Children from eight up, and the adults who build with them, want a robot that they put together themselves and then drive round the room. The product is a remote-controlled building-block robot on tracks, with a head, two arms and gripping hands. A brand sells it online as a kit. Parcels get dropped, and one broken element or a joint that droops brings a return.

The robot drives and turns on the spot under a phone or a 2.4 GHz handset. Arms, hands, head and eyebrows take poses and keep them. It comes apart again and mixes with bricks that the family already owns.

The maker is a toy firm with a moulding hall, tool room, press shop, printing, assembly and packing lines. It buys in electronics, motors, cells, springs, fasteners, textiles and packaging.

| Need | Target or limit |
|---|---|
| Volume | 50,000 kits a year |
| Factory cost, packed | US$18 at most |
| Height, arms lowered | 340 mm at most |
| Mass, built | 800 g at most |
| Speed on a hard floor | at least 0.25 m/s |
| Driving on one charge | 0.6 h |
| Average power while driving | 3.5 W |
| Load in each hand, arm level | 20 g |
| Slope it stands on, in any pose | 10° |
| Floors | hard, or carpet with 5 mm pile |
| Push to fit a pin or axle | 40 N at most |
| Brick interface | 8 mm pitch; studs 4.8 × 1.7 mm; plates 3.2 and bricks 9.6 mm high; pins and cross axles 4.8 mm |
| Charging | 5 V, USB-C lead |
| Safety | EN 71-1, EN 62115; cell reached only with a tool; drive stops if blocked or if the signal is lost |
| Parcel drop | 0.8 m, nothing broken |

**Design reasoning**

## What the floor and the hands ask

I size the drive for a 720 g robot with 20 g in each hand, 0.76 kg in all.

- **Climbing 10°:** 0.76 × 9.81 × sin 10° = 1.3 N.
- **Turning on the spot:** with friction 0.6 and 64 mm of track on the floor, scrub takes 0.6 × 7.5 N × 64 / 4 = 72 N mm. Over tracks 104 mm apart, that is 0.7 N each.
- **Holding a load:** the hand is 158 mm from the shoulder, so 20 g adds 31 N mm. With the arm's own weight, the shoulder must hold about 77 N mm.
- **Energy:** 3.5 W for 0.6 h is 2.1 Wh.

## Where the money goes: two driven axes

Fourteen arm and hand joints, two head joints and two eyebrows have to move. Powering only the four shoulder axes would triple the number of gearmotors from two to six. The cost aim rules that out, so only the tracks are driven and everything else is posed by hand.

| Choice | Taken | Loses, and why |
|---|---|---|
| Motor layout | Side by side across the chassis | End to end: 2 × 55.8 mm does not fit the 66 mm between the tracks |
| Last reduction | 8:24 spur gears | A third planetary stage gives 102:1 and 0.19 m/s, too slow |
| Axle levels | Rear axle 8 mm lower | Level axles tip the trunk back (below) |
| Supply | One lithium cell, 14 g | Three AAA NiMH cells weigh about 36 g, high in the body |
| Power module | In the torso | In the chassis: the motors fill 48 of the 64 mm between the axles |
| Shoulder | Click joint | Friction pin: holds 46 N mm, 77 needed |

## Keeping a tall robot upright

The front sprockets have 12 teeth and the rear ones 8, with pitch radii of 22.8 and 15.4 mm. On level axles the trunk would lean back by asin(7.4 / 64) = 6.6°. Dropping the rear axle one hole turns the trunk forward by atan(8 / 64) = 7.1°, so it stands within 1° of upright.

I estimate the centre of mass at 127 mm up and 33 mm ahead of the rear contact: atan(33 / 127) = 14.6°. Without the drop it would move back by about 99 × sin 7.1° = 12 mm, leaving only about 9°.

The side beam is cranked to carry both axle levels. The motors sit on its lower row and clear the floor by 8 mm; another hole down would put them on it.

## From motor to track

Each size 130 motor turns two planetary stages of 1 + 33/9 = 4.67, then the 3:1 spur pair: 65:1 in all. The motor further forward reaches the rear axle through an idler gear, which leaves the ratio unchanged.

| Per track | Value |
|---|---|
| Needed on a 10° slope | 1.3 N × 15.4 mm / 2 = 0.010 N m |
| Needed to turn on the spot | 0.7 N × 15.4 mm = 0.011 N m |
| Given, running | 0.05 N m at 0.56 A |
| Given at the 0.9 A limit | 0.09 N m |
| Free speed | 12,000 / 65.3 = 184 rpm; × 94.4 mm a turn = 0.29 m/s |

The surplus must cover friction in the link hinges and plain bearings, which I cannot calculate reliably and have to measure.

In reverse at the current limit, each run pulls 0.09 / 0.0154 = 5.8 N, so a front axle can see 12 N.

- **Axle:** 12 N × 16 mm on about 7.5 mm³ is 26 MPa. Acetal yields near 65.
- **Side beam:** 12 N × 20 mm on about 25 mm³ at a recessed hole is 9.6 MPa, low for ABS.

Each track is 21 snap-together links of 11.8 mm pitch. There is no tensioner; the loop length and 0.2 mm of hinge play set the fit.

## Joints that a child can move and that stay put

Most posed joints turn on hollow friction pins. Windows split the shank into leaves, and only small ribs on them touch the hole. Moulding scatter of 0.04 mm therefore changes the grip by about a third, where a solid pin would jam or fall out. The elbow needs 26 N mm and its stiff pin holds 46, or about 31 at the loose end. That is when new: acetal relaxes under lasting bend, and losing a sixth uses up the margin. The leaves must be stiffened for it; twist, head and finger joints need the same sum.

A friction pin for the shoulder would need 77 / 46 × 19 N = 32 N to push in, and about half as much again to cover the scatter. That breaks the 40 N limit. Instead, sprung leaves on a fork drop into wheels with 32 notches, holding 180 N mm in swing and 135 in lift. Only one cheek of the fork grips the lift axle. I estimate 36 N to push it home; two gripping cheeks would double that.

## A waist that does not rack

Parallel uprights pinned at their ends would fold like a gate. A six-hole diagonal closes a triangle of 24, 32 and 40 mm, all on the hole grid.

## Pieces, materials and tools

Some 130 shapes are moulded. At 42 links a robot, the links alone come to 2.1 million a year, so multi-cavity steel tools pay.

| Pieces | Material | Process and what it asks |
|---|---|---|
| Plain seven-hole beams, in the upper arms and torso | PC-ABS | Injection moulding; pockets and draft as in the other beams |
| Bricks, plates, slopes, other beams, sprockets, click discs, motor and module cases | ABS | Injection moulding; 0.6° draft on deep walls, none in the 1.8 mm band that grips studs; pockets in beams; slides for side holes |
| Pins, axles, knuckles, forks, links, spur gears, carriers, motor pinions, neck turntable | Acetal | Injection moulding; springs and slides well; pins and axles lie in the parting face |
| Planets and ring gears | PA6 | Injection moulding; greased |
| Circuit board | FR4 | Two layers, parts on top |

Bought: motors, resettable fuses, cell, foam pad, switch, sockets, plugs with leads, lead sleeves and tapping screws.

## Power and leads

The cell holds 3.7 V × 0.7 Ah = 2.6 Wh. It lies with the board in a case closed by three screws. The case's pin holes are blind, so no pin can reach the cell. The switch and charging socket face the robot's back.

Two twin leads run down the waist, either side of the diagonal and clear of the tracks. Each plug has a moulded grip, and sleeves inside the motor housing keep pull off the solder. Both motors at their limit draw 1.8 A, under the cell plug's 2 A.

## Building and mending

The factory closes the gearmotors and the power module. The buyer then builds:

1. Side frames on the motors, then gears and wheels.
2. The waist with its diagonal.
3. The torso round the module, with the motors plugged in first.
4. Chest, deck, arms and head.
5. Tracks and guards.

Everything the buyer fits is meant to pull apart by hand. The cell needs a screwdriver.

## Check against the brief

| Target | Verdict |
|---|---|
| 50,000 a year | Not shown; moulding suits it, but cavities, cycle times and press hours have to be worked out |
| US$18 | Not costed; two motors, one board and mostly ABS serve it, but the moulds for some 130 shapes and the packing must be priced before tools are ordered |
| Height 340 mm | Met: 302 mm, even with an eyebrow upright |
| Mass 800 g | To be tested; estimate 720 g, before the longer tracks and steel cores |
| 0.25 m/s | To be tested: 0.29 running free, and 0.25 only if a track needs under about 0.02 N m |
| 0.6 h | To be tested; 0.7 Ah / 1.12 A = 0.62 h with a new cell |
| 3.5 W average | To be tested; continuous running torque draws 4.1 W. The target leaves a track about 0.04 N m on average; if it needs more, its friction must come down |
| 20 g in each hand | To be tested; the shoulder's weaker axis should hold 135 N mm against 77, or 108 with scatter; the elbow's margin is smaller, and its pin must be stiffened first |
| 10° in any pose | **Missed.** About 14° in ordinary poses, but about 8° with both arms straight out, and 4° with loads. The tracks must stand at least 127 × (tan 10° − tan 4°) = 13.5 mm longer at each end; the full size has to be worked out with the arms forward and back, and costs links and turning torque |
| 5 mm carpet | Clearance met, 8 mm under the motors; driving and turning on it to be tested |
| 40 N push | **Missed with scatter.** The highest estimate is 36 N as drawn, but 0.04 mm of scatter on both axle and hole can turn 0.12 mm of grip into 0.20, about 60 N. The fork's cross hole needs longer slits, then a push test |
| Brick interface | Sizes met: pitch, studs, plates and bricks as asked, pins 4.8 and axles 4.78 mm. Studs of 4.88 mm would grip in 4.8 mm sockets but miss the width by 0.08 mm, so the studs are 4.8 mm and the sockets 4.72 mm; the fit with other bricks is to be tested |
| USB-C | To be tested; the case has the opening for the plug, and socket and charger go on the board |
| Phone or 2.4 GHz handset | Not shown; the board is to carry a radio module, but its firmware must be written and tried with both |
| Safety | Tool access met; standards, blocked drive and signal loss to be tested |
| Parcel drop | To be tested; the kit travels unbuilt |

Trade-offs and weak spots:

- **Sudden stops:** with arms outstretched, a dead stop can topple the robot. Firmware, still to be written, must ramp the speed over 0.5 s and stop on a lost signal. No ramp helps when the tracks hit a doorstep, so their new length must be sized for that too.
- **Shoulder pin:** swinging an arm raised 67.5° bends the pin by 180 / cos 67.5° = 470 N mm, or 51 MPa. Nearer to straight out it would yield, so the instructions must say to lower the arm first. A child will forget that: this pin and the fork's own, which takes nearly the same bending, need steel cores that end before the sprung leaves and lips. They are to be sized for a child's push on the outstretched hand, and add two bought parts to each arm.
- **Track hinges:** each pin enters its eye by only 0.5 mm and needs a pull test.
- **Stall fuse:** it relies on the motor's warmth to open, and at part speed a blocked motor can stay below the 0.9 A limit. The board therefore reads each motor's current, and the firmware must compare it with the voltage given. A blocked motor takes 1.5 A at 3.7 V and less in proportion below that, held to 0.9 A by the limit; a drive that stays near this current is cut. A heating test sets the margin and the time. The fuse holds 0.6 A only at 23 °C and may open on a warm motor at the running 0.56 A, so its size must be chosen again.
- **Moulding details:** the large sprocket, module back and shield wedges have sharp inside corners, and the shoulder fork has a steep shut-off. The corners must be rounded and the shut-off given more angle before steel is cut.
- **Falls:** the upper arm's beam is at risk if the built robot is dropped. It is therefore moulded in a PC-ABS blend, tougher than the other beams' ABS, and must still be drop-tested in the arm.

The model that follows doesn't have the longer tracks, the pin cores and the other changes named above yet. I won't release the kit without them and the stall cut-off.

design.py (build123d, millimetres) builds the pieces and their assembly, and ends with product, the parts list, where each made piece names the folder of its shop programs. Part 1 of 3:

FILE: design.py
"""Tracked brick robot: a kit of moulded bricks, beams and pins with two gearmotors and a radio power module."""

import math
from collections import namedtuple
from functools import cache

from build123d import *


X, Y, Z = Vector(1, 0, 0), Vector(0, 1, 0), Vector(0, 0, 1)
ON_BASE = (Align.CENTER, Align.CENTER, Align.MIN)
DRAFT = 0.6  # degrees, on the deep walls of bricks, beams and cases
SHUT_OFF = 4  # degrees, on notches where steel shuts on steel
LEAN = math.tan(math.radians(DRAFT))
LEAD_IN = 0.3  # chamfer on studs, shaft ends and seats

# Stud faces, to the common 8 mm brick system
PITCH, PLAY = 8, 0.1
PLATE, BRICK = 3.2, 9.6
WALL, ROOF = 1.5, 1.2
STUD_D, STUD_H, STUD_BORE = 4.8, 1.7, 2.8
SOCKET_D, SOCKET_H = 4.72, 1.8  # 0.08 tight on a stud, between wall and tube; the band that grips it has no draft
TUBE_D, TUBE_BORE, POST_D = 6.59, 4.6, 3.28
SIDE_H = 5.6  # pin holes and side studs above a brick's foot
SLOPE_TIP, SLOPE_NOTCH = 2.2, 1.5

# Pin and axle faces, to the same system
BEAM_H, BEAM_W, THIN_W = 7.4, 7.8, 3.8
HOLE_D, RECESS_D, RECESS_H = 4.9, 6.1, 0.8
POCKET_WALL, POCKET_DEPTH = 1, 2.8  # cored pockets between a beam's holes
PIN_D, PIN_BORE, PIN_WINDOW = 4.8, 3, 2  # a pin is free in its hole; a window parts it into two leaves, and only their ribs touch
RIB_D, RIB_W, RIB_L, RIB_RAMP = 5.14, 1.2, 1.2, 0.7  # drawn free: the hole bends each leaf in by 0.12, with 15 to 50 N; a beam's eye then sees 21 MPa at most
PIN_TOLERANCE = 0.04  # plus or minus, on axles, cross holes, and the ribs and holes of posed joints; it changes a pin's grip by a third at most
LIP_D, COLLAR_D, PIN_SLOT, SLOT_L = 5.2, 5.8, 1.6, 3.6  # the lips click in with 11 N, and take 18 N to pull out

# A pin's leaves in one hole: where their window starts and ends, and where the ribs stand, from the middle of the collar
Leaves = namedtuple("Leaves", "start end rib")
LIGHT = Leaves(-1, 4.8, 2.2)  # the window runs on through the collar: 6 N to slide, 15 N mm to turn
SECOND = Leaves(5.8, 14, 10.8)  # in the second hole of a long end: 9 N, 21 N mm
STIFF = Leaves(0.9, 5.7, 3)  # the collar is closed: 19 N, 46 N mm
STIFF_SECOND = Leaves(9, 13, 11)  # as stiff, in the second hole of a long end
AXLE_D, AXLE_ARM, CROSS_D, CROSS_ARM = 4.78, 1.82, 4.82, 1.9  # an axle runs free in a pin hole
GRIP_D, HUB_SLIT, WEB_SLIT = 4.66, 5.4, 9  # two tips of a cross hole are 0.12 tight on the axle; its other two arms run on as slits, so that it springs
CROSS_BAND, CONNECTOR_L, KNUCKLE_L = 1.6, 12, 12

# Click joints of the shoulders: a nose on a leaf drops 0.44 into a wheel's notches, so a scatter of 0.1 takes a fifth of its hold
CLICKS, NOTCH_ANGLE, NOTCH_W, NOSE_TIP, NOSE_PRELOAD = 32, 80, 0.94, 0.2, 0.06
CLICK = 360 / CLICKS
SWING_R, LIFT_R, LEAF_GAP = 8.4, 6.2, 0.2
SWING_LEAF, LIFT_LEAF = (4.4, 2), (7.4, 2.2)  # wide and thick
SWING_ROOT, LIFT_ROOT = 1.9, -9.4
FORK_REACH, FORK_TOP, FORK_FOOT, FORK_ROOF, FORK_BASE = 12, 11.2, -9.6, 1.6, 2  # about the point where the two axes cross
DISC_T, DISC_TAIL = 3.3, 1

# Tracks
WHEELBASE, FRONT_AXLE, TRACK_Y = 64, -40, 52
REAR_AXLE = FRONT_AXLE + WHEELBASE
DRIVE_Z = -PITCH  # motors and rear axles lie one hole below the front axles, not level with them, so that the trunk stands upright
CRANK_AT, CRANK_H = 2 * PITCH, 8  # behind the front axle the side beam steps down to them; it is higher than a plain beam
LINK_PITCH, LINK_W, LINK_HOLE_Y = 11.8, 38, 8
LINK_UNDER, LINK_PLATE, LINK_RIB = 2.4, 1.4, 1.4  # outward from the hinge line
ROLLER_D, LINK_PIN_D, LINK_EYE_D = 4, 2, 2.2
INNER_CHEEK, OUTER_CHEEK, CHEEK_T, LINK_SNAP, LINK_RAMP = 2.5, 3.9, 1.2, 0.5, 0.8
FRONT_TEETH, REAR_TEETH, SPROCKET_W, TOOTH_W = 12, 8, 16, 4.6
FRONT_LINKS, REAR_LINKS, RUN_LINKS = 7, 4, 5
DISH_D, DISH_H, DISH_CROWN, DISH_Y = 47.6, 6.4, 1.4, 5.6
DISC_D, PULLEY_D, HUB_D = 15.7, 24, 25

# Gears: 8 to 24 outside, two planetary stages inside each gearmotor, 65 to 1 in all
PINION_TEETH, GEAR_TEETH, GEAR_SHIFT, GEAR_W = 8, 24, 0.45, 3.8
PLANET_MODULE, SUN_TEETH, PLANET_TEETH, RING_TEETH, SUN_SHIFT = 0.6, 9, 12, 33, 0.25
PLANET_W, PLANET_PIN_D, CARRIER_D, CARRIER_T, STAGE_GAP = 3, 2.4, 17.4, 1.4, 0.1
GATE_ROOM = 0.5  # over the gated faces of pinion and planets
PLANET_R = PLANET_MODULE * (SUN_TEETH + PLANET_TEETH) / 2
STAGE_RATIO = 1 + RING_TEETH / SUN_TEETH

# Gearmotor, from its output face inward
MOTOR_W, MOTOR_L, MOTOR_CORNER, CAP_L, RING_L = 23.8, 55.8, 3.5, 7.9, 9.6
HOUSING_L = MOTOR_L - 2 * CAP_L - RING_L
BULKHEAD, OUTPUT_D, MOTOR_SCREW = 1.8, 7.2, 9.3
CAN_D, CAN_FLAT, CAN_L, SHAFT_D, SHAFT_L = 20.1, 15.1, 25, 2, 9.4  # size 130 motor
NOSE_D, NOSE_L, TAIL_D, TAIL_L, TAIL_SHAFT, KNURL_D = 6.15, 1.7, 10, 2.3, 1.3, 2.16
SCREW_D, SCREW_HEAD, PILOT_D, PILOT_L, CLEAR_D, BOSS_D = 2.2, 4.2, 1.75, 7.5, 2.4, 4.6
CAP_SEAT, LEAD_D, TAG_X, TAG_Y, TAG_W, LEAD_AT = 4.4, 1, 4, 6, 1.6, 1.7
FUSE, LEADS = (4.6, 1, 3.2), {"red": 1, "black": TAG_X}  # the red lead reaches its tag through the fuse
MOTOR_ROOM = HOUSING_L - BULKHEAD - CAN_L  # behind the can

# Neck and face
NECK_TEETH, NECK_RING_H, NECK_PIVOT = 24, 5, 12
EYE_D, EYE_L, EYE_BACK, EYE_Y, BROW_Y, BAR_D, BRIDGE_AT = 23.8, 12, 4.6, 20, 12, 3.2, 7.3

# Power module: x across its pin holes, y up, z through its thickness
MODULE_L, MODULE_H, MODULE_W, MODULE_WALL, MODULE_CORNER = 55.8, 39.8, 39.8, 1.6, 3.9
SEAM_OFF, BLIND_L = 2, 8.1  # the seam lies off the middle, toward the board's parts; a pin hole ends on a floor as thick as the wall
MODULE_HOLES = [(x, y) for x in (-24, 24) for y in (-16, 16)] + [(-16, 0), (16, 0)]
MODULE_SCREWS = [(-15, 14), (15, 14), (-15, -14)]
SCREW_SEAT, MODULE_PEGS = 3.6, [(-22.4, 8), (-22.4, -8.6)]
BOARD_T, BOARD_TOP, BOARD_CORNER, BOARD_HOLE_D = 1.2, 0.2, 2.2, 2.4
BOARD_BOX = (-19, 26, -18, 18)
CELL, CELL_AT, CELL_Z, CELL_PLAY, FOAM = (37, 25, 8), (6.8, -1.5), -11.9, 0.4, (28, 18)  # a cell 802535 with its protection board
USB_Y, USB_PLUG, LAMP_Y, LAMP_PITCH = 8, (13.4, 1.7, 5.3), -1.2, 1.6  # for a USB-C plug's grip of 12.35 x 6.5: width, and room under and over the seam
SWITCH_AT, SWITCH_BODY, SWITCH_TRAVEL, SWITCH_LUG = (23.6, -8.6), (4.4, 8.6, 4.7), 2, 4.1
PH_PITCH, PH_BACK, PH_MOUTH, PH_H, PH_DEPTH, PH_FLANGE = 2, 1.35, 6.25, 4.8, 4.9, 1.9  # JST PH sockets, side entry
PLUG_NECK, PLUG_GRIP = (6.2, 4.5), (14, 7.6, 7)
MOTOR_SOCKETS, CELL_SOCKET = {"right": (8.5, -12), "left": (16.5, -12)}, (-12.6, -1)

Mate = namedtuple("Mate", "kind male point axis grip", defaults=[None])  # where a stud, pin or axle meets its seat, and where it grips


def element(builder, mates=()):
    builder.part.mates = list(mates)
    return builder.part


def grid(nx, ny):
    return [((i - (nx - 1) / 2) * PITCH, (j - (ny - 1) / 2) * PITCH) for i in range(nx) for j in range(ny)]


def polar(radius, degrees):
    return radius * math.cos(math.radians(degrees)), radius * math.sin(math.radians(degrees))


# ---------------------------------------------------------------- features that the elements share


def drafted(sketch, amount, mode=Mode.ADD, both=False, angle=DRAFT):
    """Extrudes a sketch with draft: it narrows away from its plane."""
    for face in sketch.faces():
        for depth in (amount, -amount) if both else (amount,):
            way = face.normal_at() * math.copysign(1, depth)
            prism = Solid.extrude(face, way * abs(depth))
            walls = [f for f in prism.faces() if abs(f.normal_at().dot(way)) < 0.5]
            add(prism.draft(walls, Plane(face.center(), z_dir=way), angle), mode=mode)


def revolved(points, mode=Mode.ADD, at=Plane.XY):
    """Turns (radius, height) points about the z axis of a plane."""
    with BuildSketch(Plane(at.origin, at.x_dir, -at.y_dir)) as section:
        with BuildLine():
            Polyline(*points, close=True)
        make_face()
    revolve(section.sketch, axis=Axis(at.origin, at.z_dir), mode=mode)


def block(nx, ny, height):
    with BuildSketch() as plan:
        Rectangle(nx * PITCH - 2 * PLAY, ny * PITCH - 2 * PLAY)
    (drafted if height > PLATE else extrude)(plan.sketch, height)


def studs(points, plane, hollow=False):
    r, inner = STUD_D / 2, STUD_BORE / 2 if hollow else 0
    with BuildPart(mode=Mode.PRIVATE) as stud:
        revolved([(inner, 0), (r, 0), (r, STUD_H - LEAD_IN), (r - LEAD_IN, STUD_H), (inner, STUD_H)])
    add([stud.part.moved(plane.location * Pos(p)) for p in points])
    return [Mate("stud", True, plane.from_local_coords(p), plane.z_dir) for p in points]


def underside(nx, ny, depth, under=None, at=(0, 0, 0)):
    """Hollows an element from below, with tubes or posts between the stud places; 'under' limits the room's roof."""
    size = ((nx - 1) * PITCH + SOCKET_D, (ny - 1) * PITCH + SOCKET_D)
    rise = depth - SOCKET_H
    with BuildPart(mode=Mode.PRIVATE) as room:
        if rise > 0.5:
            with BuildSketch(Plane.XY.offset(SOCKET_H)) as plan:
                Rectangle(*size)
            drafted(plan.sketch, rise)
            if under:
                add(under, mode=Mode.INTERSECT)
        Box(*size, SOCKET_H if rise > 0.5 else depth, align=ON_BASE)
        outer, inner = (TUBE_D / 2, TUBE_BORE / 2) if min(nx, ny) > 1 else (POST_D / 2, 0)
        growth = [(outer, SOCKET_H), (outer + rise * LEAN, depth), (max(inner - depth * LEAN, 0), depth)] if rise > 0.5 else [(outer, depth), (inner, depth)]
        for x, y in grid(max(nx - 1, 1), max(ny - 1, 1)) if nx * ny > 1 else []:
            revolved([(inner, 0), (outer - LEAD_IN / 2, 0), (outer, LEAD_IN), *growth], Mode.SUBTRACT, Plane((x, y, 0)))
    add(room.part.moved(Location(at)), mode=Mode.SUBTRACT)
    return [Mate("stud", False, Vector(p) + at, Z) for p in grid(nx, ny)]


def pin_hole(centre, axis=Z, width=BEAM_W, past=(0.3, 0.3)):
    """A pin hole with a recess for collar or lip at each end, which also leads the pin in."""
    r, recess, land = HOLE_D / 2, RECESS_D / 2, width / 2 - RECESS_H
    low, high = ([(r, land), (recess - 0.06, land), (recess, width / 2), (recess + more * LEAN, width / 2 + more), (0, width / 2 + more)] for more in past)
    revolved([(u, -z) for u, z in reversed(low)] + high, Mode.SUBTRACT, Plane(centre, z_dir=axis))
    return [Mate("pin", False, Vector(centre), axis)]


def beam_pockets(places):
    """Two pockets in each face between two pin holes; the places are (x, y, direction) of the middles."""
    with BuildSketch(Plane.XY.offset(BEAM_W / 2)) as pair:
        Rectangle(PITCH / 2, BEAM_H - 2 * POCKET_WALL - PLAY)
        Rectangle(PITCH, 3, mode=Mode.SUBTRACT)
        with GridLocations(PITCH, 0, 2, 1):
            Circle(RECESS_D / 2 + POCKET_WALL, mode=Mode.SUBTRACT)
    with BuildPart(mode=Mode.PRIVATE) as pockets:
        drafted(pair.sketch, -POCKET_DEPTH, angle=2)
        mirror(about=Plane.XY)
    add([pocket.moved(Location((x, y), way)) for x, y, way in places for pocket in pockets.solids()], mode=Mode.SUBTRACT)


def cross(plane, across, arm, other=None):
    """Four arms with round tips; 'other' is the size across the second pair, if it differs."""
    with BuildSketch(plane) as section:
        for size, turn in ((across, 0), (other or across, 90)):
            with BuildSketch(mode=Mode.PRIVATE) as arms:
                Rectangle(size + 1, arm, rotation=turn)
                Circle(size / 2, mode=Mode.INTERSECT)
            add(arms.sketch)
    return section.sketch


def cross_hole(centre, axis=Z, length=PITCH, blind=False, slit=HUB_SLIT, one_way=False, grips=True):
    """A narrow band grips or guides the axle, and the rest opens out: to both ends, or along the axis if the hole is blind or cored one way."""
    slit = CROSS_D if blind else slit  # a socket's thin wall springs as it is
    plane = Plane(centre, x_dir=Y if abs(axis.X) > 0.5 else X, z_dir=axis)
    low = -length / 2 if blind or one_way else -CROSS_BAND / 2
    high = low + CROSS_BAND + (1 if blind else 0)
    extrude(cross(plane.offset(low), GRIP_D if grips else CROSS_D, CROSS_ARM, slit), amount=high - low, mode=Mode.SUBTRACT)
    flare = length / 2 - high
    wider = 2 * flare * LEAN + 0.04
    for end in (1,) if blind or one_way else (1, -1):
        drafted(cross(plane.offset(end * length / 2), CROSS_D + wider, CROSS_ARM + wider, slit + wider), -end * flare, Mode.SUBTRACT)
    return [Mate("axle", False, Vector(centre), axis, Vector(centre) + axis * (low + high) / 2)] if grips else []


def bore(mouth, way, diameter, depth):
    """A hole with draft, of this diameter at half its depth."""
    r, taper = diameter / 2, depth / 2 * LEAN
    revolved([(0, 0), (r + taper, 0), (r - taper, depth), (0, depth)], Mode.SUBTRACT, Plane(mouth, z_dir=way))


def blade(plane, start, end, width):
    """The outline of a slot or window along the plane's x, with chamfered ends."""
    with BuildSketch(plane) as outline:
        with Locations(((start + end) / 2, 0)):
            Rectangle(end - start, width)
        chamfer(outline.vertices(), width / 3)
    return outline.sketch


def pin_slot(plane, holes, beyond=SLOT_L):
    """The slot that parts a pin's tip, across its windows."""
    tip = holes * PITCH - PLAY
    with BuildPart(mode=Mode.PRIVATE) as slot:
        extrude(blade(Plane(plane.origin, plane.z_dir, plane.x_dir), tip - SLOT_L, tip + beyond, PIN_SLOT), amount=COLLAR_D / 2, both=True)
    return slot.part


def shank(plane, *holes, hollow=PIN_BORE):
    """A hollow pin end with collar and snap lips, standing on a plane, with a pair of ribbed leaves for each hole that it grips; None where it runs free."""
    r, tip = PIN_D / 2, len(holes) * PITCH - PLAY
    lip, mouth = tip - RECESS_H + 0.05, hollow / 2 + tip * LEAN
    with BuildPart(mode=Mode.PRIVATE) as lips:  # two crescents, which pass the hole when the slot closes by their height
        revolved([(0, lip), (r, lip), (LIP_D / 2 + 0.02, lip + 0.24), (r, tip - 0.15), (r - 0.2, tip), (0, tip)], at=plane)
        with BuildSketch(plane) as plan:
            SlotOverall(LIP_D, PIN_D - 0.04, rotation=90)
        extrude(plan.sketch, amount=tip + 1, mode=Mode.INTERSECT)
    with BuildPart(mode=Mode.PRIVATE) as tube:
        outline = [(0, 0), (COLLAR_D / 2, 0), (COLLAR_D / 2, RECESS_H), (r, RECESS_H)]
        revolved([*outline, (r, lip), (0, lip)], at=plane)
        add(lips.part)
        for leaves in filter(None, holes):
            low, high = leaves.rib - RIB_L / 2, leaves.rib + RIB_L / 2
            with BuildPart(mode=Mode.PRIVATE) as ribs:
                revolved([(0, low - RIB_RAMP), (r - 0.02, low - RIB_RAMP), (RIB_D / 2, low), (RIB_D / 2, high), (r - 0.02, high + RIB_RAMP), (0, high + RIB_RAMP)], at=plane)
                with BuildSketch(plane) as plan:
                    Rectangle(2 * RIB_D, RIB_W)
                extrude(plan.sketch, amount=tip, mode=Mode.INTERSECT)
            add(ribs.part)
            window = blade(Plane(plane.origin, plane.z_dir, plane.y_dir), leaves.start, leaves.end, PIN_WINDOW)
            extrude(window, amount=COLLAR_D, both=True, mode=Mode.SUBTRACT)
        revolved([(0, 0), (hollow / 2, 0), (mouth, tip), (0, tip)], Mode.SUBTRACT, plane)
        add(pin_slot(plane, len(holes)), mode=Mode.SUBTRACT)
    add(tube.part)
    along = lambda distance: plane.origin + plane.z_dir * distance
    return [Mate("pin", True, along((k + 0.5) * PITCH), plane.z_dir, along(leaves.rib)) for k, leaves in enumerate(holes) if leaves]


def teeth(module, count, shift=0.0, thinner=0.12, addendum=1.0, dedendum=1.25, plane=Plane.XY):
    """Involute teeth of 20 degrees, the first on +x."""
    pitch, pressure = module * count / 2, math.radians(20)
    base, root, tip = pitch * math.cos(pressure), pitch + module * (shift - dedendum), pitch + module * (shift + addendum)
    involute = lambda a: math.tan(a) - a
    at_base = (module * (math.pi / 2 + 2 * shift * math.tan(pressure)) - thinner) / (2 * pitch) + involute(pressure)
    half = lambda r: math.degrees(at_base - involute(math.acos(min(base / r, 1))))
    foot, step = max(base, root), 360 / count
    with BuildSketch(plane) as outline:
        with BuildLine():
            for k in range(count):
                for side in (-1, 1):
                    flank = [polar(r, k * step + side * half(r)) for r in (foot, (foot + tip) / 2, tip)]
                    ThreePointArc(*flank)
                    if root < foot:
                        Line(polar(root, k * step + side * half(root)), flank[0])
                Line(polar(tip, k * step - half(tip)), polar(tip, k * step + half(tip)))
                Line(polar(root, k * step + half(root)), polar(root, (k + 1) * step - half(root)))
        make_face()
    return outline.sketch


def click_wheel(radius, plane=Plane.XY):
    """V notches all round, the first on +x."""
    half = math.degrees(NOTCH_W / 2 / radius)
    root = radius - (NOTCH_W - NOSE_TIP / 2) / 2 / math.tan(math.radians(NOTCH_ANGLE / 2))
    flat = math.degrees(NOSE_TIP / 4 / root)
    with BuildSketch(plane) as outline:
        Polygon(*[polar(r, k * CLICK + a) for k in range(CLICKS) for r, a in ((radius, -half), (root, -flat), (root, flat), (radius, half))], align=None)
    return outline.sketch


def click_nose(radius, plane):
    """The section of a nose that sits in a wheel's notch on the plane's +x; drawn free, so it reaches in by its preload."""
    spread = math.tan(math.radians(NOTCH_ANGLE / 2))
    tip, back = radius - (NOTCH_W - NOSE_TIP) / 2 / spread - NOSE_PRELOAD, radius + LEAF_GAP + 0.3
    wide = NOSE_TIP / 2 + (back - tip) * spread
    with BuildSketch(plane) as section:
        Polygon((tip, -NOSE_TIP / 2), (back, -wide), (back, wide), (tip, NOSE_TIP / 2), align=None)
    return section.sketch


def lobe(plane, reach, width=BEAM_W):
    """The round-ended boss about a cross hole at the plane's origin, standing on a face 'reach' away along the plane's -y."""
    r = BEAM_H / 2
    with BuildSketch(plane) as outline:
        with BuildLine():
            Polyline((r, 0), (r + reach * LEAN, -reach), (-r - reach * LEAN, -reach), (-r, 0))
            ThreePointArc((-r, 0), (0, r), (r, 0))
        make_face()
    with BuildPart(mode=Mode.PRIVATE) as boss:
        extrude(outline.sketch, amount=width, both=True)
        with BuildSketch(Plane(plane.origin - plane.y_dir * reach, plane.x_dir, plane.y_dir)) as plan:
            Rectangle(2 * BEAM_H, width)
        drafted(plan.sketch, reach + r + 1, Mode.INTERSECT)
    add(boss.part)


# ---------------------------------------------------------------- families of elements


def brick(nx, ny, height=BRICK, studded=True):
    with BuildPart() as part:
        block(nx, ny, height)
        mates = underside(nx, ny, height - ROOF)
        if studded:
            mates += studs(grid(nx, ny), Plane.XY.offset(height))
    return element(part, mates)


def plate(nx, ny):
    return brick(nx, ny, PLATE)


def tile(nx, ny):
    return brick(nx, ny, PLATE, studded=False)


def inverted_tile(nx, ny):
    """Smooth below, with hollow studs above; cored out from the stud side."""
    with BuildPart() as part:
        block(nx, ny, PLATE)
        with BuildSketch(Plane.XY.offset(SOCKET_H)) as shape:
            Rectangle(nx * PITCH - 2.6, ny * PITCH - 2.6)
            with Locations(*grid(nx, ny)):
                Rectangle(PITCH, 1, mode=Mode.SUBTRACT)
                Circle(3.2, mode=Mode.SUBTRACT)
                Circle(STUD_BORE / 2)
        extrude(shape.sketch, amount=PLATE, mode=Mode.SUBTRACT)
        mates = studs(grid(nx, ny), Plane.XY.offset(PLATE), hollow=True)
    return element(part, mates)


def holed_brick(nx, holes):
    with BuildPart() as part:
        block(nx, 1, BRICK)
        mates = underside(nx, 1, SOCKET_H + 0.2) + studs(grid(nx, 1), Plane.XY.offset(BRICK), hollow=True)
        for x in holes:
            mates += pin_hole((x, 0, SIDE_H), Y)
        if len(holes) < nx:
            with BuildSketch() as plan:
                with GridLocations(2 * (PITCH - 2.9), 0, 2, 1):
                    Rectangle(2.4, 4.6)
            drafted(plan.sketch, BRICK - ROOF, Mode.SUBTRACT)
    return element(part, mates)


def side_stud_brick(nx, ny, height, studded_rows):
    """Studs on its -y side, 4 below the top."""
    with BuildPart() as part:
        block(nx, ny, height)
        mates = underside(nx, ny, height - ROOF)
        mates += studs([p for p in grid(nx, ny) if p[1] > (ny / 2 - studded_rows) * PITCH], Plane.XY.offset(height))
        face = Plane.XZ.offset(ny * PITCH / 2)
        places = [(x, max(height - PITCH / 2, 2.8)) for x, _ in grid(nx, 1)]
        mates += studs(places, face)
        with BuildSketch(face) as shape:
            with Locations(*places):
                Circle(STUD_D / 2)
        extrude(shape.sketch, amount=-0.5)
    return element(part, mates)


def tip_notches(nx, ny):
    """Windows in a slope's low edge, one before each stud place."""
    with BuildPart(mode=Mode.PRIVATE) as notches:
        with BuildSketch() as plan:
            with Locations(*[(nx * PITCH / 2, y) for _, y in grid(1, ny)]):
                Rectangle(2 * (PLAY + WALL) + 0.4, 4.2)
        drafted(plan.sketch, SLOPE_NOTCH, angle=SHUT_OFF)
    return notches.solids()


def slope(nx, ny, high, flat=0.0, tip=SLOPE_TIP, curved=True, notched=False):
    """High at -x, level for 'flat', then falling to its tip at +x along an arc or a straight."""
    end = nx * PITCH / 2

    def profile(drop):
        with BuildSketch(Plane.XZ) as side:
            with BuildLine():
                crest = (-end + flat - (0 if curved else drop / 2), high - drop)
                Polyline((end, tip - drop), (end, -5), (-end - 1, -5), (-end - 1, high - drop), crest)
                if curved:
                    TangentArc(crest, (end, tip - drop), tangent=(1, 0))
                else:
                    Line(crest, (end, tip - drop))
            make_face()
        return Solid.extrude(side.sketch.face().moved(Pos(0, -ny * PITCH, 0)), Y * 2 * ny * PITCH)

    outer, inner = profile(0), profile(WALL if curved else WALL + 0.3)
    with BuildPart() as part:
        block(nx, ny, high + 1)
        add(outer, mode=Mode.INTERSECT)
        mates = underside(nx, ny, high, inner)
        if notched:
            add(tip_notches(nx, ny), mode=Mode.SUBTRACT)
    return element(part, mates)


def beam(holes, short_leg="", width=BEAM_W):
    """Holes from the origin along x, and along y for a bent beam. o: pin hole, +: cross hole, | and x: the same, turned a quarter,
    -: smooth, and cored from +y."""
    places = [(Vector(k * PITCH, 0), c) for k, c in enumerate(holes)] + [(Vector(0, (k + 1) * PITCH), c) for k, c in enumerate(short_leg)]
    with BuildPart() as part:
        for way, count in ((0, len(holes) - 1), (90, len(short_leg))):
            if count:
                with BuildSketch() as plan:
                    with Locations(polar(count * PITCH / 2, way)):
                        SlotCenterToCenter(count * PITCH, BEAM_H, rotation=way)
                (drafted if width > THIN_W else extrude)(plan.sketch, width / 2, both=True)
        mates = []
        for place, c in places:
            axis = Z if c in "o+" else Y
            if c == "-":
                bore(place + Y * BEAM_H / 2, -Y, HOLE_D, BEAM_H - WALL)
            else:
                mates += pin_hole(place, axis, width) if c in "o|" else cross_hole(place, axis)
        between = [(*polar((k + 0.5) * PITCH, way), way) for way, row in ((0, holes), (90, " " + short_leg)) for k in range(len(row)) if row[k : k + 2] == "oo"]
        if between and width > THIN_W:
            beam_pockets(between)
    return element(part, mates)


def pin(upper, lower):
    """The leaves of its two ends, from the collar outward."""
    with BuildPart() as part:
        mates = shank(Plane.XY, *upper) + shank(Plane((0, 0, 0), X, -Z), *lower)
    return element(part, mates)


def axle_shaft(start, end):
    r, lead = AXLE_D / 2 + 0.2, 0.8
    with BuildPart(mode=Mode.PRIVATE) as shaft:
        extrude(cross(Plane.XY.offset(start), AXLE_D, AXLE_ARM), amount=end - start)
        revolved([(0, start), (r - lead, start), (r, start + lead), (r, end - lead), (r - lead, end), (0, end)], Mode.INTERSECT)
    return shaft.part


def axle(modules, collar=None):
    """A collar, so many modules from its end, lies in the recess of a pin hole."""
    with BuildPart() as part:
        add(axle_shaft(2 * PLAY, modules * PITCH - 2 * PLAY))
        if collar is not None:
            with Locations((0, 0, collar * PITCH - PLAY)):
                Cylinder(COLLAR_D / 2, RECESS_H + PLAY, align=ON_BASE)
    return element(part, [Mate("axle", True, Z * (k + 0.5) * PITCH, Z) for k in range(modules)])


def knuckle(leaves, notched=False):
    """An eye at the origin, plain or a click wheel, and a friction pin along x."""
    with BuildPart() as part:
        if notched:
            extrude(click_wheel(LIFT_R), amount=BEAM_W / 2, both=True)
        else:
            with BuildSketch() as plan:
                Circle(BEAM_H / 2)
            drafted(plan.sketch, BEAM_W / 2, both=True)
        along, floor = Plane((0, 0, 0), Y, X), LIFT_R + 0.6 if notched else 4.6
        revolved([(0, 0), (2.9, 0), (2.9, KNUCKLE_L - 1.6), (3.6, KNUCKLE_L - 1.6), (3.6, KNUCKLE_L), (0, KNUCKLE_L)], at=along)
        revolved([(0, floor), (PIN_BORE / 2 - 0.08, floor), (PIN_BORE / 2, KNUCKLE_L), (0, KNUCKLE_L)], Mode.SUBTRACT, along)
        mates = pin_hole((0, 0, 0)) + shank(along.offset(KNUCKLE_L), *leaves)
    return element(part, mates)


def connector(ways):
    """A pin hole with an axle socket toward +x, or toward both sides."""
    with BuildPart() as part:
        with BuildSketch() as plan:
            Circle(BEAM_H / 2)
        drafted(plan.sketch, BEAM_W / 2, both=True)
        mates, end = [], CONNECTOR_L - PLAY
        for way in ways:
            revolved([(0, 0), (3.45, 0), (3.45, end - 1.4), (3.65, end - 1.4), (3.65, end), (0, end)], at=Plane((0, 0, 0), Y, X * way))
            mates += cross_hole(X * way * PITCH, X * way, blind=True)
        mates += pin_hole((0, 0, 0))
    return element(part, mates)


def eyed_plate(offset, rounded=False):
    """A plate 1 x 2 with a pin hole under it; the origin is on the hole's axis. A rounded one is hollow beside the eye."""
    under = SIDE_H - PLATE
    with BuildPart() as part:
        with BuildSketch(Plane.XY.offset(under)) as plan:
            with Locations((offset, 0)):
                Rectangle(2 * PITCH - 2 * PLAY, PITCH - 2 * PLAY)
            if rounded:
                fillet(plan.vertices().group_by(Axis.X)[-1], BEAM_W / 2 - 0.2)
        extrude(plan.sketch, amount=PLATE)
        if rounded:
            with BuildSketch(Plane.XY.offset(under)) as hollow:
                with Locations((offset + PITCH / 2 - 0.5, 0)):
                    SlotOverall(6.2, 5.2)
            extrude(hollow.sketch, amount=SOCKET_H, mode=Mode.SUBTRACT)
        lobe(Plane((0, 0, 0), X, -Y).rotated((0, 180, 0)), under + 0.5, BEAM_W - 0.1)
        mates = pin_hole((0, 0, 0), Y) + studs([(offset + x, y) for x, y in grid(2, 1)], Plane.XY.offset(SIDE_H))
    return element(part, mates)


def pitch_radius(count):
    return LINK_PITCH / 2 / math.sin(math.pi / count)


def sprocket(count, drum_w, windows):
    """Notches take the links' rollers; the first lies on +x."""
    pitch = pitch_radius(count)
    drum, hub, web = pitch - 2.4, BEAM_H / 2, 0.8
    seat, flank = ROLLER_D / 2 + 0.3, 180 / count + 8
    (x, y), (u, v) = polar(seat, 90 + flank), polar(seat + 1, flank)
    with BuildPart() as part:
        w, h = drum_w / 2, SPROCKET_W / 2 - PLAY
        upper = [(hub - h * LEAN, h), (hub, web), (drum - 1.6, web), (drum - 1.6 + w * LEAN, w), (drum - w * LEAN, w), (drum, TOOTH_W / 2), (pitch + 0.6, TOOTH_W / 2 - 0.3)]
        revolved([(0, h), *upper, *[(r, -z) for r, z in reversed(upper)], (0, -h)])
        with BuildSketch() as shape:
            with PolarLocations(pitch + 0.25, count):
                Circle(seat)
                Polygon((x, -y), (x + u, -y - v), (x + u, y + v), (x, y), align=None)  # room for the roller as its link swings in
            with PolarLocations((drum - 1.6 + hub) / 2, 6):
                Circle(windows / 2)
        extrude(shape.sketch, amount=h, both=True, mode=Mode.SUBTRACT)
        mates = cross_hole((0, 0, 0), Z, SPROCKET_W, slit=WEB_SLIT)
    return element(part, mates)


def fairing_relief(hand):
    """Room for the connector behind a fairing's socket, open toward the near edge."""
    with BuildPart(mode=Mode.PRIVATE) as room:
        with BuildSketch(Plane.YZ.offset(PLAY)) as section:
            Circle(BEAM_W / 2)
            with Locations((-hand * BEAM_W, 0)):
                Rectangle(2 * BEAM_W, 5.2)
        extrude(section.sketch, amount=-3 * PITCH)
    return room.part


def fairing(hand):
    """A small pointed panel, domed toward +z, with an axle socket at the origin; it runs along +x and hangs toward hand * y."""
    rear, tip, edge, crown, radius, middle = -7.6, 28, -3.7, 5.4, 14, 2.2
    with BuildPart(mode=Mode.PRIVATE) as room:
        with BuildSketch() as plan:
            Polygon((rear + 1.2, edge + 1.2), (tip - 5, edge + 1.2), (tip - 1.5, 1.2), (tip - 4, 5.4), (rear + 1.2, 8), align=None)
        drafted(plan.sketch, crown)
        with Locations((10, middle, crown - radius)):
            Cylinder(radius - WALL, 50, rotation=(0, 90, 0), mode=Mode.INTERSECT)
        Box(2 * (PITCH + 1.1), 7, 12, mode=Mode.SUBTRACT)
    with BuildPart() as part:
        with BuildSketch() as plan:
            Polygon((rear, edge), (tip - 4.5, edge), (tip, 0.5), (tip, 2.2), (tip - 3.5, 6.9), (10, 8.8), (10, 7.9), (rear, 9.4), align=None)
        drafted(plan.sketch, crown + 1)
        with Locations((10, middle, crown - radius)):
            Cylinder(radius, 50, rotation=(0, 90, 0), mode=Mode.INTERSECT)
        add([room.part, fairing_relief(1)], mode=Mode.SUBTRACT)
        revolved([(0, PLAY), (3.5, PLAY), (3.5, PITCH + 1.1), (0, PITCH + 1.1)], at=Plane((0, 0, 0), Y, X))
        mates = cross_hole(X * PITCH / 2, -X, blind=True)
        if hand < 0:
            mirror(about=Plane.XZ, mode=Mode.REPLACE)
    return element(part, mates)


GUARD_OUTLINE = [(-43, 10), (-43, 5.5), (-38, 4.5), (-33, 0), (-6, -9), (3, -10.5), (9, -11), (9, 10)]
GUARD_HOLES, GUARD_SKIN, GUARD_TAB = [(-28, 4), (-20, 4), (-12, 4)], 1.4, (-1.5, -9.2)
SCOOP_R, SCOOP_FLOOR = 4.6, 11


def guard_step():
    """Taken off the skin's upper edge, from the step to its pointed tip."""
    with BuildSketch(Plane.XZ.offset(-6)) as shape:
        Polygon((-6, 0), (-6.2, 1.6), (-38, 1.6), (-44, 5), (-44, 0), align=None)
    return Solid.extrude(shape.sketch.face(), Y * 5)


def guard_section(inset):
    """The room under the guard's skin, so far inside its outer face, along the whole length."""
    top, out, bend = 9.5 - inset, 16 - inset, 12 - inset
    with BuildSketch(Plane.YZ.offset(-60)) as section:
        with BuildLine():
            knee = (top - 0.25, out - bend)
            Polyline((top - 0.25 - bend, out), (-30, out), (-30, 0), (top, 0), knee)
            RadiusArc(knee, (top - 0.25 - bend, out), -bend)
        make_face()
    return Solid.extrude(section.sketch.face(), X * 90)


def guard(hand):
    """The pointed track guard: a curved skin over a row of pin holes; the origin is its own pin hole on the inner face."""
    with BuildPart() as part:
        with BuildSketch() as plan:
            Polygon(*GUARD_OUTLINE, align=None)
            with Locations(GUARD_TAB):
                Circle(4)
        drafted(plan.sketch, 20)
        add(guard_section(0), mode=Mode.INTERSECT)
        add([guard_section(GUARD_SKIN), guard_step()], mode=Mode.SUBTRACT)
        with BuildPart(mode=Mode.PRIVATE) as bosses:
            with BuildSketch(Plane.XY.offset(20)) as plan:
                with Locations(GUARD_HOLES[1]):
                    SlotCenterToCenter(2 * PITCH, BEAM_H + 0.6)
                    Rectangle(2 * PITCH + 4, 4.8, align=(Align.CENTER, Align.MIN))
            drafted(plan.sketch, PLAY - 20)
            revolved([(0, PLAY), (4.2, PLAY), (4.3, SCOOP_FLOOR - 3), (SCOOP_R + 1.3, SCOOP_FLOOR - 1), (SCOOP_R + 1.4, 18), (0, 18)])
            add(guard_section(GUARD_SKIN / 2), mode=Mode.INTERSECT)
        add(bosses.part)
        mates = pin_hole((0, 0, PITCH / 2), past=(0.3, 5))
        bore((0, 0, 18), -Z, 2 * SCOOP_R, 18 - SCOOP_FLOOR)
        for x, y in GUARD_HOLES:
            bore((x, y, 0), Z, RECESS_D, PLAY + RECESS_H)
            bore((x, y, 0), Z, HOLE_D, 9.4)
        if hand < 0:
            mirror(about=Plane.XZ, mode=Mode.REPLACE)
    return element(part, mates)


def shield_wedge(hand):
    """A breastplate 2 x 7, domed both ways and pointed at +x; its low side is toward hand * y."""
    high, drop, radius, length = 15.4, 6.4, 145, 7 * PITCH

    def dome(inset):
        with BuildSketch(Plane.YZ.offset(-length / 2 + 4)) as section:
            with BuildLine():
                crest, edge = (-PITCH - 1, high - inset), (PITCH + 1, high - drop - 1.2 * inset - 1)
                Polyline(crest, (crest[0], -20), (edge[0], -20), edge)
                TangentArc(crest, edge, tangent=(1, -0.2))
            make_face()
        axis = Axis((-length / 2 + 4, 0, high - radius), Y)
        return Solid.revolve(section.sketch.face().rotate(axis, -5), 35, axis)

    outer, inner, side, end = dome(0), dome(WALL), PITCH - PLAY, length / 2 - PLAY
    with BuildPart() as part:
        with BuildSketch() as plan:
            Polygon((-end, -side), (end, -side), (end, -3), (end - 10, side), (-end, side), align=None)
        drafted(plan.sketch, high + 1)
        add(outer, mode=Mode.INTERSECT)
        mates = underside(3, 2, high, inner.moved(Pos(2 * PITCH, 0, 0)), (-2 * PITCH, 0, 0))
        with BuildPart(mode=Mode.PRIVATE) as room:
            with BuildSketch() as plan:
                Polygon((-4.2, -6.4), (end - WALL, -6.4), (end - WALL, -3.6), (end - 13, 6.4), (-4.2, 6.4), align=None)
            drafted(plan.sketch, high)
            add(inner, mode=Mode.INTERSECT)
        add(room.part, mode=Mode.SUBTRACT)
        if hand < 0:
            mirror(about=Plane.XZ, mode=Mode.REPLACE)
    return element(part, mates)


def motor_outline(plane=Plane.XY):
    with BuildSketch(plane) as outline:
        RectangleRounded(MOTOR_W, MOTOR_W, MOTOR_CORNER)
    return outline.sketch


SCREW_CORNERS = [(MOTOR_SCREW, MOTOR_SCREW), (-MOTOR_SCREW, -MOTOR_SCREW)]
PEG_CORNERS = [(MOTOR_SCREW, -MOTOR_SCREW), (-MOTOR_SCREW, MOTOR_SCREW)]


def screw_notches():
    with BuildPart(mode=Mode.PRIVATE) as notches:
        with BuildSketch() as plan:
            with Locations(*[(x + math.copysign(2.6, x), y + math.copysign(2.6, y)) for x, y in SCREW_CORNERS]):
                RectangleRounded(10.8, 10.8, 2.8)
        drafted(plan.sketch, CAP_SEAT, angle=SHUT_OFF)
    return notches.solids()


def motor_cap(output):
    """An end of the gearmotor with two pin holes; its outer face is z = 0"""
    with BuildPart() as part:
        drafted(motor_outline(), CAP_L)
        with BuildSketch(Plane.XY.offset(CAP_L)) as pockets:
            with Locations((0, 7.8), (0, -7.8)):
                RectangleRounded(11, 5, 1)
        drafted(pockets.sketch, WALL - CAP_L, Mode.SUBTRACT)
        add(screw_notches(), mode=Mode.SUBTRACT)
        for x, y in SCREW_CORNERS:
            bore((x, y, CAP_L), -Z, CLEAR_D, CAP_L)
        with BuildSketch() as pockets:
            with Locations(*[(math.copysign(8.5, x), math.copysign(7.2, y)) for x, y in PEG_CORNERS]):
                RectangleRounded(3.6, 5.6, 1.6)
        drafted(pockets.sketch, CAP_L - WALL, Mode.SUBTRACT)
        with Locations(*[(x, y, CAP_L) for x, y in PEG_CORNERS]):
            Cone(CLEAR_D / 2 - 0.05, CLEAR_D / 2 - 0.15, 2.5, align=ON_BASE)
        mates = pin_hole((PITCH, 0, BEAM_W / 2)) + pin_hole((-PITCH, 0, BEAM_W / 2))
        if output:
            bore(Z * CAP_L, -Z, OUTPUT_D + 0.15, CAP_L)
        else:
            revolved([(0, 0), (3.2, 0), (3.1, CAP_L - WALL), (0, CAP_L - WALL)], Mode.SUBTRACT)
            stop = CAP_L + MOTOR_ROOM - TAIL_L - 0.2
            revolved([(0, CAP_L), (4.4, CAP_L), (4.3, stop), (0, stop)])  # a ring keeps the motor in its seat, 0.2 behind its tail
            bore(Z * stop, -Z, 3.4, stop)  # clears the shaft's end, and lets an anvil bear on it while the pinion is pressed on
    return element(part, mates)


def carrier_disc():
    Cylinder(CARRIER_D / 2, CARRIER_T, align=ON_BASE)
    for k in range(3):
        r, tip = PLANET_PIN_D / 2, -PLANET_W - STAGE_GAP
        revolved([(0, 0), (r, 0), (r, tip + 0.3), (r - 0.3, tip), (0, tip)], at=Plane((*polar(PLANET_R, 120 * k), 0)))


def sun_teeth(level=0):
    """With a gap on +x."""
    return teeth(PLANET_MODULE, SUN_TEETH, SUN_SHIFT, 0.08, 0.8, plane=Plane((0, 0, level), -X, Z))


def module_windows(front):
    """Notches at the seam, for the charging plug, the two lamps, the switch and the motors' plugs."""
    rear, under, deep = MODULE_L / 2, -MODULE_H / 2, 5
    windows = [((rear, USB_Y), (deep, USB_PLUG[0]), USB_PLUG[2])] if front else [((rear, -USB_Y), (deep, USB_PLUG[0]), USB_PLUG[1])]
    if front:
        windows += [((rear, LAMP_Y), (deep, 2 * LAMP_PITCH), 2), ((rear, SWITCH_AT[1]), (deep, SWITCH_TRAVEL + 3.4), 4.2)]
        windows += [((x, under), (7, deep), PH_H + 0.6) for x, _ in MOTOR_SOCKETS.values()]
    with BuildPart(mode=Mode.PRIVATE) as notches:
        for at, size, height in windows:
            with BuildSketch() as plan:
                with Locations(at):
                    Rectangle(*size)
            drafted(plan.sketch, height, angle=SHUT_OFF)
    return notches.solids()


def module_half(front):
    """Half of the power module's case: the seam is z = 0 and the floor is at +z. 'front' is the half over the board's parts"""
    hand = 1 if front else -1
    depth = MODULE_W / 2 - hand * SEAM_OFF
    floor, blind = depth - MODULE_WALL, depth - BLIND_L
    inner = (MODULE_L - 2 * MODULE_WALL, MODULE_H - 2 * MODULE_WALL)
    seat = BOARD_TOP if front else BOARD_T - BOARD_TOP

    def pillar(x, y, diameter, top):
        revolved([(0, top), (diameter / 2, top), (diameter / 2 + (floor - top) * LEAN, floor + 0.1), (0, floor + 0.1)], at=Plane((x, y * hand, 0)))

    def rib(x, y, size, top):
        with BuildSketch(Plane.XY.offset(floor + 0.1)) as foot:
            with Locations((x, y * hand)):
                Rectangle(*size)
        drafted(foot.sketch, top - floor - 0.1)

    with BuildPart() as part:
        with BuildSketch() as plan:
            RectangleRounded(MODULE_L, MODULE_H, MODULE_CORNER)
        drafted(plan.sketch, depth)
        with BuildSketch() as room:
            RectangleRounded(*inner, MODULE_CORNER - MODULE_WALL)
        drafted(room.sketch, floor, Mode.SUBTRACT)
        add(module_windows(front), mode=Mode.SUBTRACT)
        if not front:  # a cradle for the cell, and a rest for the board under its sockets
            for x in (-6, 6.5):
                rib(x, 0, (1.3, inner[1] + 0.4), -CELL_Z)
            for side in (-1, 1):
                rib(CELL_AT[0] + side * (CELL[0] / 2 + CELL_PLAY + 0.8), -5, (1.6, 1.4), -CELL_Z - CELL[2] / 2)
            rib(12.5, 3.4 - MODULE_H / 2, (1.5, 4.4), seat)
        for x, y in MODULE_PEGS:
            pillar(x, y, BOSS_D - 0.4, 0)
            r, tip = (CLEAR_D / 2 - 0.1, -2.5) if front else (CLEAR_D / 2, 3)
            revolved([(0, 0), (r, 0), (r - 0.05, tip * 0.85), (r - 0.35, tip), (0, tip)], Mode.ADD if front else Mode.SUBTRACT, Plane((x, y * hand, 0)))
        mates = []
        for x, y in MODULE_HOLES:
            pillar(x, y, 7, blind - MODULE_WALL)
        for x, y in MODULE_SCREWS:
            if front:
                pillar(x, y, 6.8, 2.2)
                rib(x, math.copysign(inner[1] / 2 - 0.9, y), (4.8, 2.4), 2.2)
                pillar(x, y, BOSS_D, seat)
                revolved([(0, seat), (CLEAR_D / 2 + 0.05, seat), (CLEAR_D / 2, SCREW_SEAT), (2.25, SCREW_SEAT), (2.25 + depth * LEAN, depth), (0, depth)], Mode.SUBTRACT, Plane((x, y, 0)))
            else:
                pillar(x, y, BOSS_D, seat)
                bore((x, -y, seat), Z, PILOT_D, PILOT_L)
        for x, y in MODULE_HOLES:  # blind, so that nothing reaches cell or board; a pin's lips stay sprung in it and add to the grip
            land, r = depth - RECESS_H, HOLE_D / 2 - 0.02
            revolved([(0, blind), (r, blind), (r + (land - blind) * LEAN, land), (RECESS_D / 2 - 0.06, land), (RECESS_D / 2, depth), (0, depth)], Mode.SUBTRACT, Plane((x, y, 0)))
            mates.append(Mate("pin", False, Vector(x, y, depth - BEAM_W / 2), Z))
    return element(part, mates)


# ---------------------------------------------------------------- the pieces


def make_alternating_beam_5():
    return beam("o|o|o")


def make_alternating_beam_7():
    return beam("o|o|o|o")


def make_axle_2():
    return axle(2)


def make_axle_3():
    return axle(3)


def make_axle_3_with_collar():
    return axle(3, collar=1)


def make_axle_4():
    return axle(4)


def make_axle_5():
    return axle(5)


def make_axle_6_with_stop():
    return axle(6, collar=0)


def make_arched_slope_1x3():
    return slope(3, 1, 5.6, tip=2.6, notched=True)


def make_beam_2():
    return beam("o" * 2)


def make_beam_3():
    return beam("o" * 3)


def make_beam_4():
    return beam("o" * 4)


def make_beam_5():
    return beam("o" * 5)


def make_beam_5_with_cross_hole():
    return beam("+oooo")


def make_beam_6():
    return beam("o" * 6)


def make_beam_7():
    return beam("o" * 7)


def make_beam_14():
    return beam("o" * 14)


def make_bent_beam_2x3():
    return beam("ooo", "+")


def make_bent_beam_3x5():
    return beam("ooooo", "oo")


def make_brick_1x1():
    return brick(1, 1)


def make_brick_1x2():
    return brick(2, 1)


def make_brick_1x3():
    return brick(3, 1)


def make_brick_1x4():
    return brick(4, 1)


def make_brick_1x6():
    return brick(6, 1)


def make_brick_1x8():
    return brick(8, 1)


def make_brick_2x3():
    return brick(3, 2)


def make_cap_slope_3x1():
    return slope(1, 3, 2 * PLATE, 1, 2.6, curved=False, notched=True)


def make_cheek_slope_1x2():
    return slope(2, 1, 4)


def make_cheese_slope_2x1():
    return slope(1, 2, 2 * PLATE, 1, 2.6, curved=False)


def make_connector():
    return connector((1, -1))


def make_corner_slope_1x2():
    return slope(2, 1, BRICK, PITCH, 2.6, curved=False)


def make_cranked_beam_3x10():
    """The side of the chassis: the front axle runs at the origin, and the lower row takes the motors and the rear axle."""
    upper = [Vector(x, 0) for x in range(0, CRANK_AT + PITCH, PITCH)]
    lower = [Vector(x, DRIVE_Z) for x in range(CRANK_AT, WHEELBASE + 2 * PITCH, PITCH)]
    corners = [Y * PITCH, upper[0], upper[-1], lower[0], lower[-1]]
    with BuildPart() as part:
        for start, end in zip(corners, corners[1:]):
            with BuildSketch() as plan:
                SlotCenterPoint((start + end) / 2, end, CRANK_H)
            drafted(plan.sketch, BEAM_W / 2, both=True)
        mates = [m for at in (corners[0], *upper, *lower) for m in pin_hole(at)]
        beam_pockets([(at.X + PITCH / 2, at.Y, 0) for at in upper[:-1] + lower[:-1]])
    return element(part, mates)


def make_cross_block():
    return beam("ox")


def make_curved_slope_1x2():
    return slope(2, 1, 2 * PLATE)


def make_curved_slope_1x3():
    return slope(3, 1, 5.6)


def make_curved_slope_1x4():
    return slope(4, 1, BRICK)


def make_curved_slope_2x2():
    return slope(2, 2, 2 * PLATE)


def make_curved_slope_2x4():
    return slope(4, 2, BRICK)


def make_curved_slope_3x2():
    return slope(2, 3, 2 * PLATE)


def make_curved_slope_4x2():
    return slope(2, 4, 2 * PLATE)


def make_end_connector():
    return connector((1,))


def make_fairing_left():
    return fairing(1)


def make_fairing_right():
    return fairing(-1)


def make_fang_slope_1x3():
    return slope(3, 1, BRICK + 1.6, tip=PLATE, curved=False)


def make_finger_plate():
    return eyed_plate(PITCH / 2, rounded=True)


def make_flank_beam_4():
    return beam("o||o")


def make_flank_beam_7():
    return beam("||||ooo")


def make_friction_pin():
    return pin([LIGHT], [LIGHT])


def make_holed_brick_1x1():
    return holed_brick(1, [0])

def make_holed_brick_1x2():
    return holed_brick(2, [0])


def make_holed_brick_1x2_with_two_holes():
    return holed_brick(2, [-PITCH / 2, PITCH / 2])


def make_inverted_tile_1x2():
    return inverted_tile(2, 1)


def make_inverted_tile_1x3():
    return inverted_tile(3, 1)


def make_inverted_tile_3x3():
    return inverted_tile(3, 3)


def make_long_friction_pin():
    return pin([LIGHT, SECOND], [LIGHT])


def make_long_knuckle():
    """The click wheel of the shoulder's lift, on the pin about which the arm twists. The arm bends the pin's root, which is a closed tube"""
    return knuckle([None, STIFF_SECOND], notched=True)


def make_plate_1x1():
    return plate(1, 1)


def make_plate_1x2():
    return plate(2, 1)


def make_plate_1x3():
    return plate(3, 1)


def make_plate_1x5():
    return plate(5, 1)


def make_plate_1x8():
    return plate(8, 1)


def make_plate_2x2():
    return plate(2, 2)


def make_plate_2x3():
    return plate(3, 2)


def make_plate_2x4():
    return plate(4, 2)


def make_plate_2x5():
    return plate(5, 2)


def make_plate_2x8():
    return plate(8, 2)


def make_plate_3x3():
    return plate(3, 3)


def make_plate_4x6():
    return plate(6, 4)


def make_plate_with_centre_eye():
    return eyed_plate(0)


def make_plate_with_end_eye():
    return eyed_plate(PITCH / 2)


def make_shield_wedge_left():
    return shield_wedge(1)


def make_shield_wedge_right():
    return shield_wedge(-1)


def make_short_knuckle():
    return knuckle([STIFF])


def make_side_stud_brick_1x2():
    return side_stud_brick(2, 1, BRICK, 1)


def make_side_stud_plate_2x4():
    return side_stud_brick(4, 2, 2 * PLATE, 1)


SPINE = "ooooo--||||oo"


def make_spine_beam_13():
    return beam(SPINE)


def make_waist_beam_5():
    return beam("+|||o")


def make_thin_beam_3():
    return beam("o" * 3, width=THIN_W)


def make_thin_beam_7():
    return beam("o" * 7, width=THIN_W)


def make_thumb_beam_3():
    return beam("oo+")


def make_tile_1x2():
    return tile(2, 1)


def make_tile_1x3():
    return tile(3, 1)


def make_tile_1x4():
    return tile(4, 1)


def make_tile_2x2():
    return tile(2, 2)


def make_tile_2x3():
    return tile(3, 2)


def make_tile_2x4():
    return tile(4, 2)


def make_tile_brick_1x1():
    return brick(1, 1, studded=False)


def make_tile_brick_1x2():
    return brick(2, 1, studded=False)


def make_track_guard_left():
    return guard(1)


def make_track_guard_right():
    return guard(-1)


def make_grille_1x2():
    with BuildPart() as part:
        block(2, 1, PLATE)
        mates = underside(2, 1, SOCKET_H)
        with Locations((0, 0, SOCKET_H)):
            with GridLocations(0, 3, 1, 2):
                Box(2 * PITCH, 1.4, PLATE, align=ON_BASE, mode=Mode.SUBTRACT)
    return element(part, mates)


def make_vent_1x2():
    with BuildPart() as part:
        block(2, 1, PLATE)
        mates = underside(2, 1, SOCKET_H)
        with GridLocations(3.2, 0, 4, 1):
            with Locations((0, 0, SOCKET_H)):
                Box(1.2, 4.6, PLATE, align=ON_BASE, mode=Mode.SUBTRACT)
    return element(part, mates)


def make_round_tile():
    with BuildPart() as part:
        Cylinder(DISC_D / 2, PLATE, align=ON_BASE)
        revolved([(TUBE_D / 2, 0), (DISC_D / 2 - 1.2, 0), (DISC_D / 2 - 1.2, SOCKET_H), (TUBE_D / 2, SOCKET_H)], Mode.SUBTRACT)
        with Locations(*grid(2, 2)):
            Cylinder(SOCKET_D / 2, SOCKET_H, align=ON_BASE, mode=Mode.SUBTRACT)
        Cylinder(TUBE_BORE / 2, PLATE, align=ON_BASE, mode=Mode.SUBTRACT)
    return element(part, [Mate("stud", False, Vector(p), Z) for p in grid(2, 2)] + [Mate("bar", False, Z * PLATE, Z)])


def make_corner_brick():
    """The head's rounded top corner; its arm reaches over the face wall toward -x."""
    height, arm = BRICK + PLATE, 2 * PLATE

    def rounded(inset):
        with BuildSketch(Plane.XZ.offset(-PITCH - 1)) as side:
            with Locations((PITCH / 2 - inset, height - inset)):
                RectangleRounded(40, 40, 7.6 - inset, align=Align.MAX)
        return Solid.extrude(side.sketch.face(), -Y * (2 * PITCH + 2)).rotate(Axis((PITCH / 2, 0, 0), Y), -DRAFT)

    outer, inner = rounded(0.15), rounded(WALL + 0.15)
    with BuildPart() as part:
        block(1, 2, height + 1)
        add(outer, mode=Mode.INTERSECT)
        with Locations((-PITCH + 0.3, 0, arm)):
            Box(PITCH + 0.4, 2 * PITCH - 0.5, PLATE, align=ON_BASE)
        mates = underside(1, 2, height, inner) + underside(1, 2, PLATE - ROOF, at=(-PITCH, 0, arm))
        mates += studs([(-PITCH, y) for _, y in grid(1, 2)], Plane.XY.offset(arm + PLATE))
    return element(part, mates)


def make_eye_brick():
    """A brick 2 x 2 with an upright pin hole 12 beyond its -x side."""
    reach, level = PITCH + KNUCKLE_L, SIDE_H
    with BuildPart() as part:
        block(2, 2, BRICK)
        with BuildSketch(Plane.XY.offset(level - BEAM_W / 2)) as plan:
            with Locations((-reach, 0)):
                Circle(BEAM_W / 2)
                Rectangle(KNUCKLE_L + 1, BEAM_W, align=(Align.MIN, Align.CENTER))
        drafted(plan.sketch, BEAM_W)
        with BuildSketch(Plane.XY.offset(level - BEAM_W / 2)) as pocket:
            with Locations((-PITCH - 4, 0)):
                RectangleRounded(7.4, 4.4, 0.8)
        drafted(pocket.sketch, BEAM_W - WALL, Mode.SUBTRACT)
        mates = underside(2, 2, BRICK - ROOF) + studs(grid(2, 2), Plane.XY.offset(BRICK)) + pin_hole((-reach, 0, level))
    return element(part, mates)


def make_inverted_slope():
    """Two studs wide, with an open foot 1 x 2 and an overhang toward -x that slopes underneath in two facets; z = 0 is the top."""
    height, run, side = BRICK, 12, PITCH - PLAY
    foot, knee, tip = (PLAY, -height), (-side, 1.4 - height), (-side - run, -4.4)
    with BuildPart() as part:
        with BuildSketch() as plan:
            with Locations((-run / 2, 0)):
                Rectangle(2 * side + run, 2 * side)
        drafted(plan.sketch, -height)
        with BuildSketch(Plane.XZ) as shape:
            Polygon(foot, knee, tip, (tip[0], -height), align=None)
        extrude(shape.sketch, amount=PITCH, both=True, mode=Mode.SUBTRACT)
        mates = underside(1, 2, height - ROOF, at=(PITCH / 2, 0, -height))
        with BuildPart(mode=Mode.PRIVATE) as pockets:
            with BuildSketch() as plan:
                with Locations((-side - run / 2 + 0.7, 0)):
                    Rectangle(run - WALL, 12.6)
                with Locations((-PITCH / 2, 0)):
                    Rectangle(5.6, 2.6)
            drafted(plan.sketch, -height)
            with BuildSketch(Plane.XZ) as shape:
                Polygon(*[(x, z + WALL) for x, z in (foot, knee, tip)], (tip[0], 1), (foot[0], 1), align=None)
            extrude(shape.sketch, amount=PITCH, both=True, mode=Mode.INTERSECT)
        add(pockets.part, mode=Mode.SUBTRACT)
        mates += studs(grid(2, 2), Plane.XY, hollow=True)
        for x, y in grid(2, 2)[:2]:
            bore((x, y, 0), -Z, STUD_BORE, height - 2.6)
    return element(part, mates)


LAMP_FACE, BARREL_FOOT = Plane((-2.4, 0, PLATE + PITCH / 2), Y, X), 1.6


def make_lamp_holder():
    """A tile 2 x 2 with an upright plate 1 x 1, whose stud faces +x."""
    with BuildPart() as part:
        block(2, 2, PLATE)
        mates = underside(2, 2, PLATE - ROOF)
        with BuildSketch(Plane.XY.offset(PLATE)) as plan:
            with Locations((LAMP_FACE.origin.X + 0.1, 0)):
                Rectangle(PLATE, BEAM_W, align=(Align.MAX, Align.CENTER))
        drafted(plan.sketch, BEAM_W)
        with BuildSketch(LAMP_FACE.offset(-ROOF)) as socket:
            Rectangle(SOCKET_D, SOCKET_D)
        extrude(socket.sketch, amount=-PLATE, mode=Mode.SUBTRACT)
        mates += studs([(0, 0)], LAMP_FACE)
    return element(part, mates)


def make_barrel():
    r, socket = BEAM_W / 2, SOCKET_D / 2
    with BuildPart() as part:
        roof = BRICK - ROOF
        revolved([(socket + LEAD_IN, 0), (3.4, 0), (3.4, BARREL_FOOT), (r, BARREL_FOOT), (r - BRICK * LEAN, BRICK), (0, BRICK), (0, roof), (socket - BRICK * LEAN, roof), (socket, SOCKET_H), (socket, LEAD_IN)])
        mates = studs([(0, 0)], Plane.XY.offset(BRICK), hollow=True)
    return element(part, mates + [Mate("stud", False, Vector(), Z)])


FRAME = (7, 9)


def make_frame_7x9():
    """An open frame, long along y; in its long sides every second hole is turned to face along x"""
    x, y = ((n - 1) * PITCH / 2 for n in FRAME)
    with BuildPart() as part:
        with BuildSketch() as plan:
            RectangleRounded(2 * x + BEAM_H, 2 * y + BEAM_H, BEAM_H / 2)
        drafted(plan.sketch, BEAM_W / 2, both=True)
        for way in (1, -1):
            with BuildSketch(Plane.XY.offset(way * BEAM_W / 2)) as window:
                RectangleRounded(2 * x - BEAM_H + 0.1, 2 * y - BEAM_H + 0.1, 1)
                with GridLocations(2 * x - BEAM_W - 0.4, 2 * PITCH, 2, FRAME[1] // 2):
                    Rectangle(2, RECESS_D)  # room for the lips of the turned pins
            drafted(window.sketch, -way * BEAM_W / 2, Mode.SUBTRACT)
        mates = []
        for u, v in grid(*FRAME):
            if abs(u) == x and (v + y) % (2 * PITCH):
                out = X * (u / x)
                seat = Plane(Vector(u, v) + out * BEAM_W / 2, z_dir=-out)
                revolved([(0, 0), (RECESS_D / 2, 0), (RECESS_D / 2, RECESS_H), (HOLE_D / 2, RECESS_H), (HOLE_D / 2, BEAM_W), (0, BEAM_W)], Mode.SUBTRACT, seat)
                mates.append(Mate("pin", False, Vector(u, v), X))
            elif abs(u) == x or abs(v) == y:
                mates += pin_hole((u, v, 0))
    return element(part, mates)
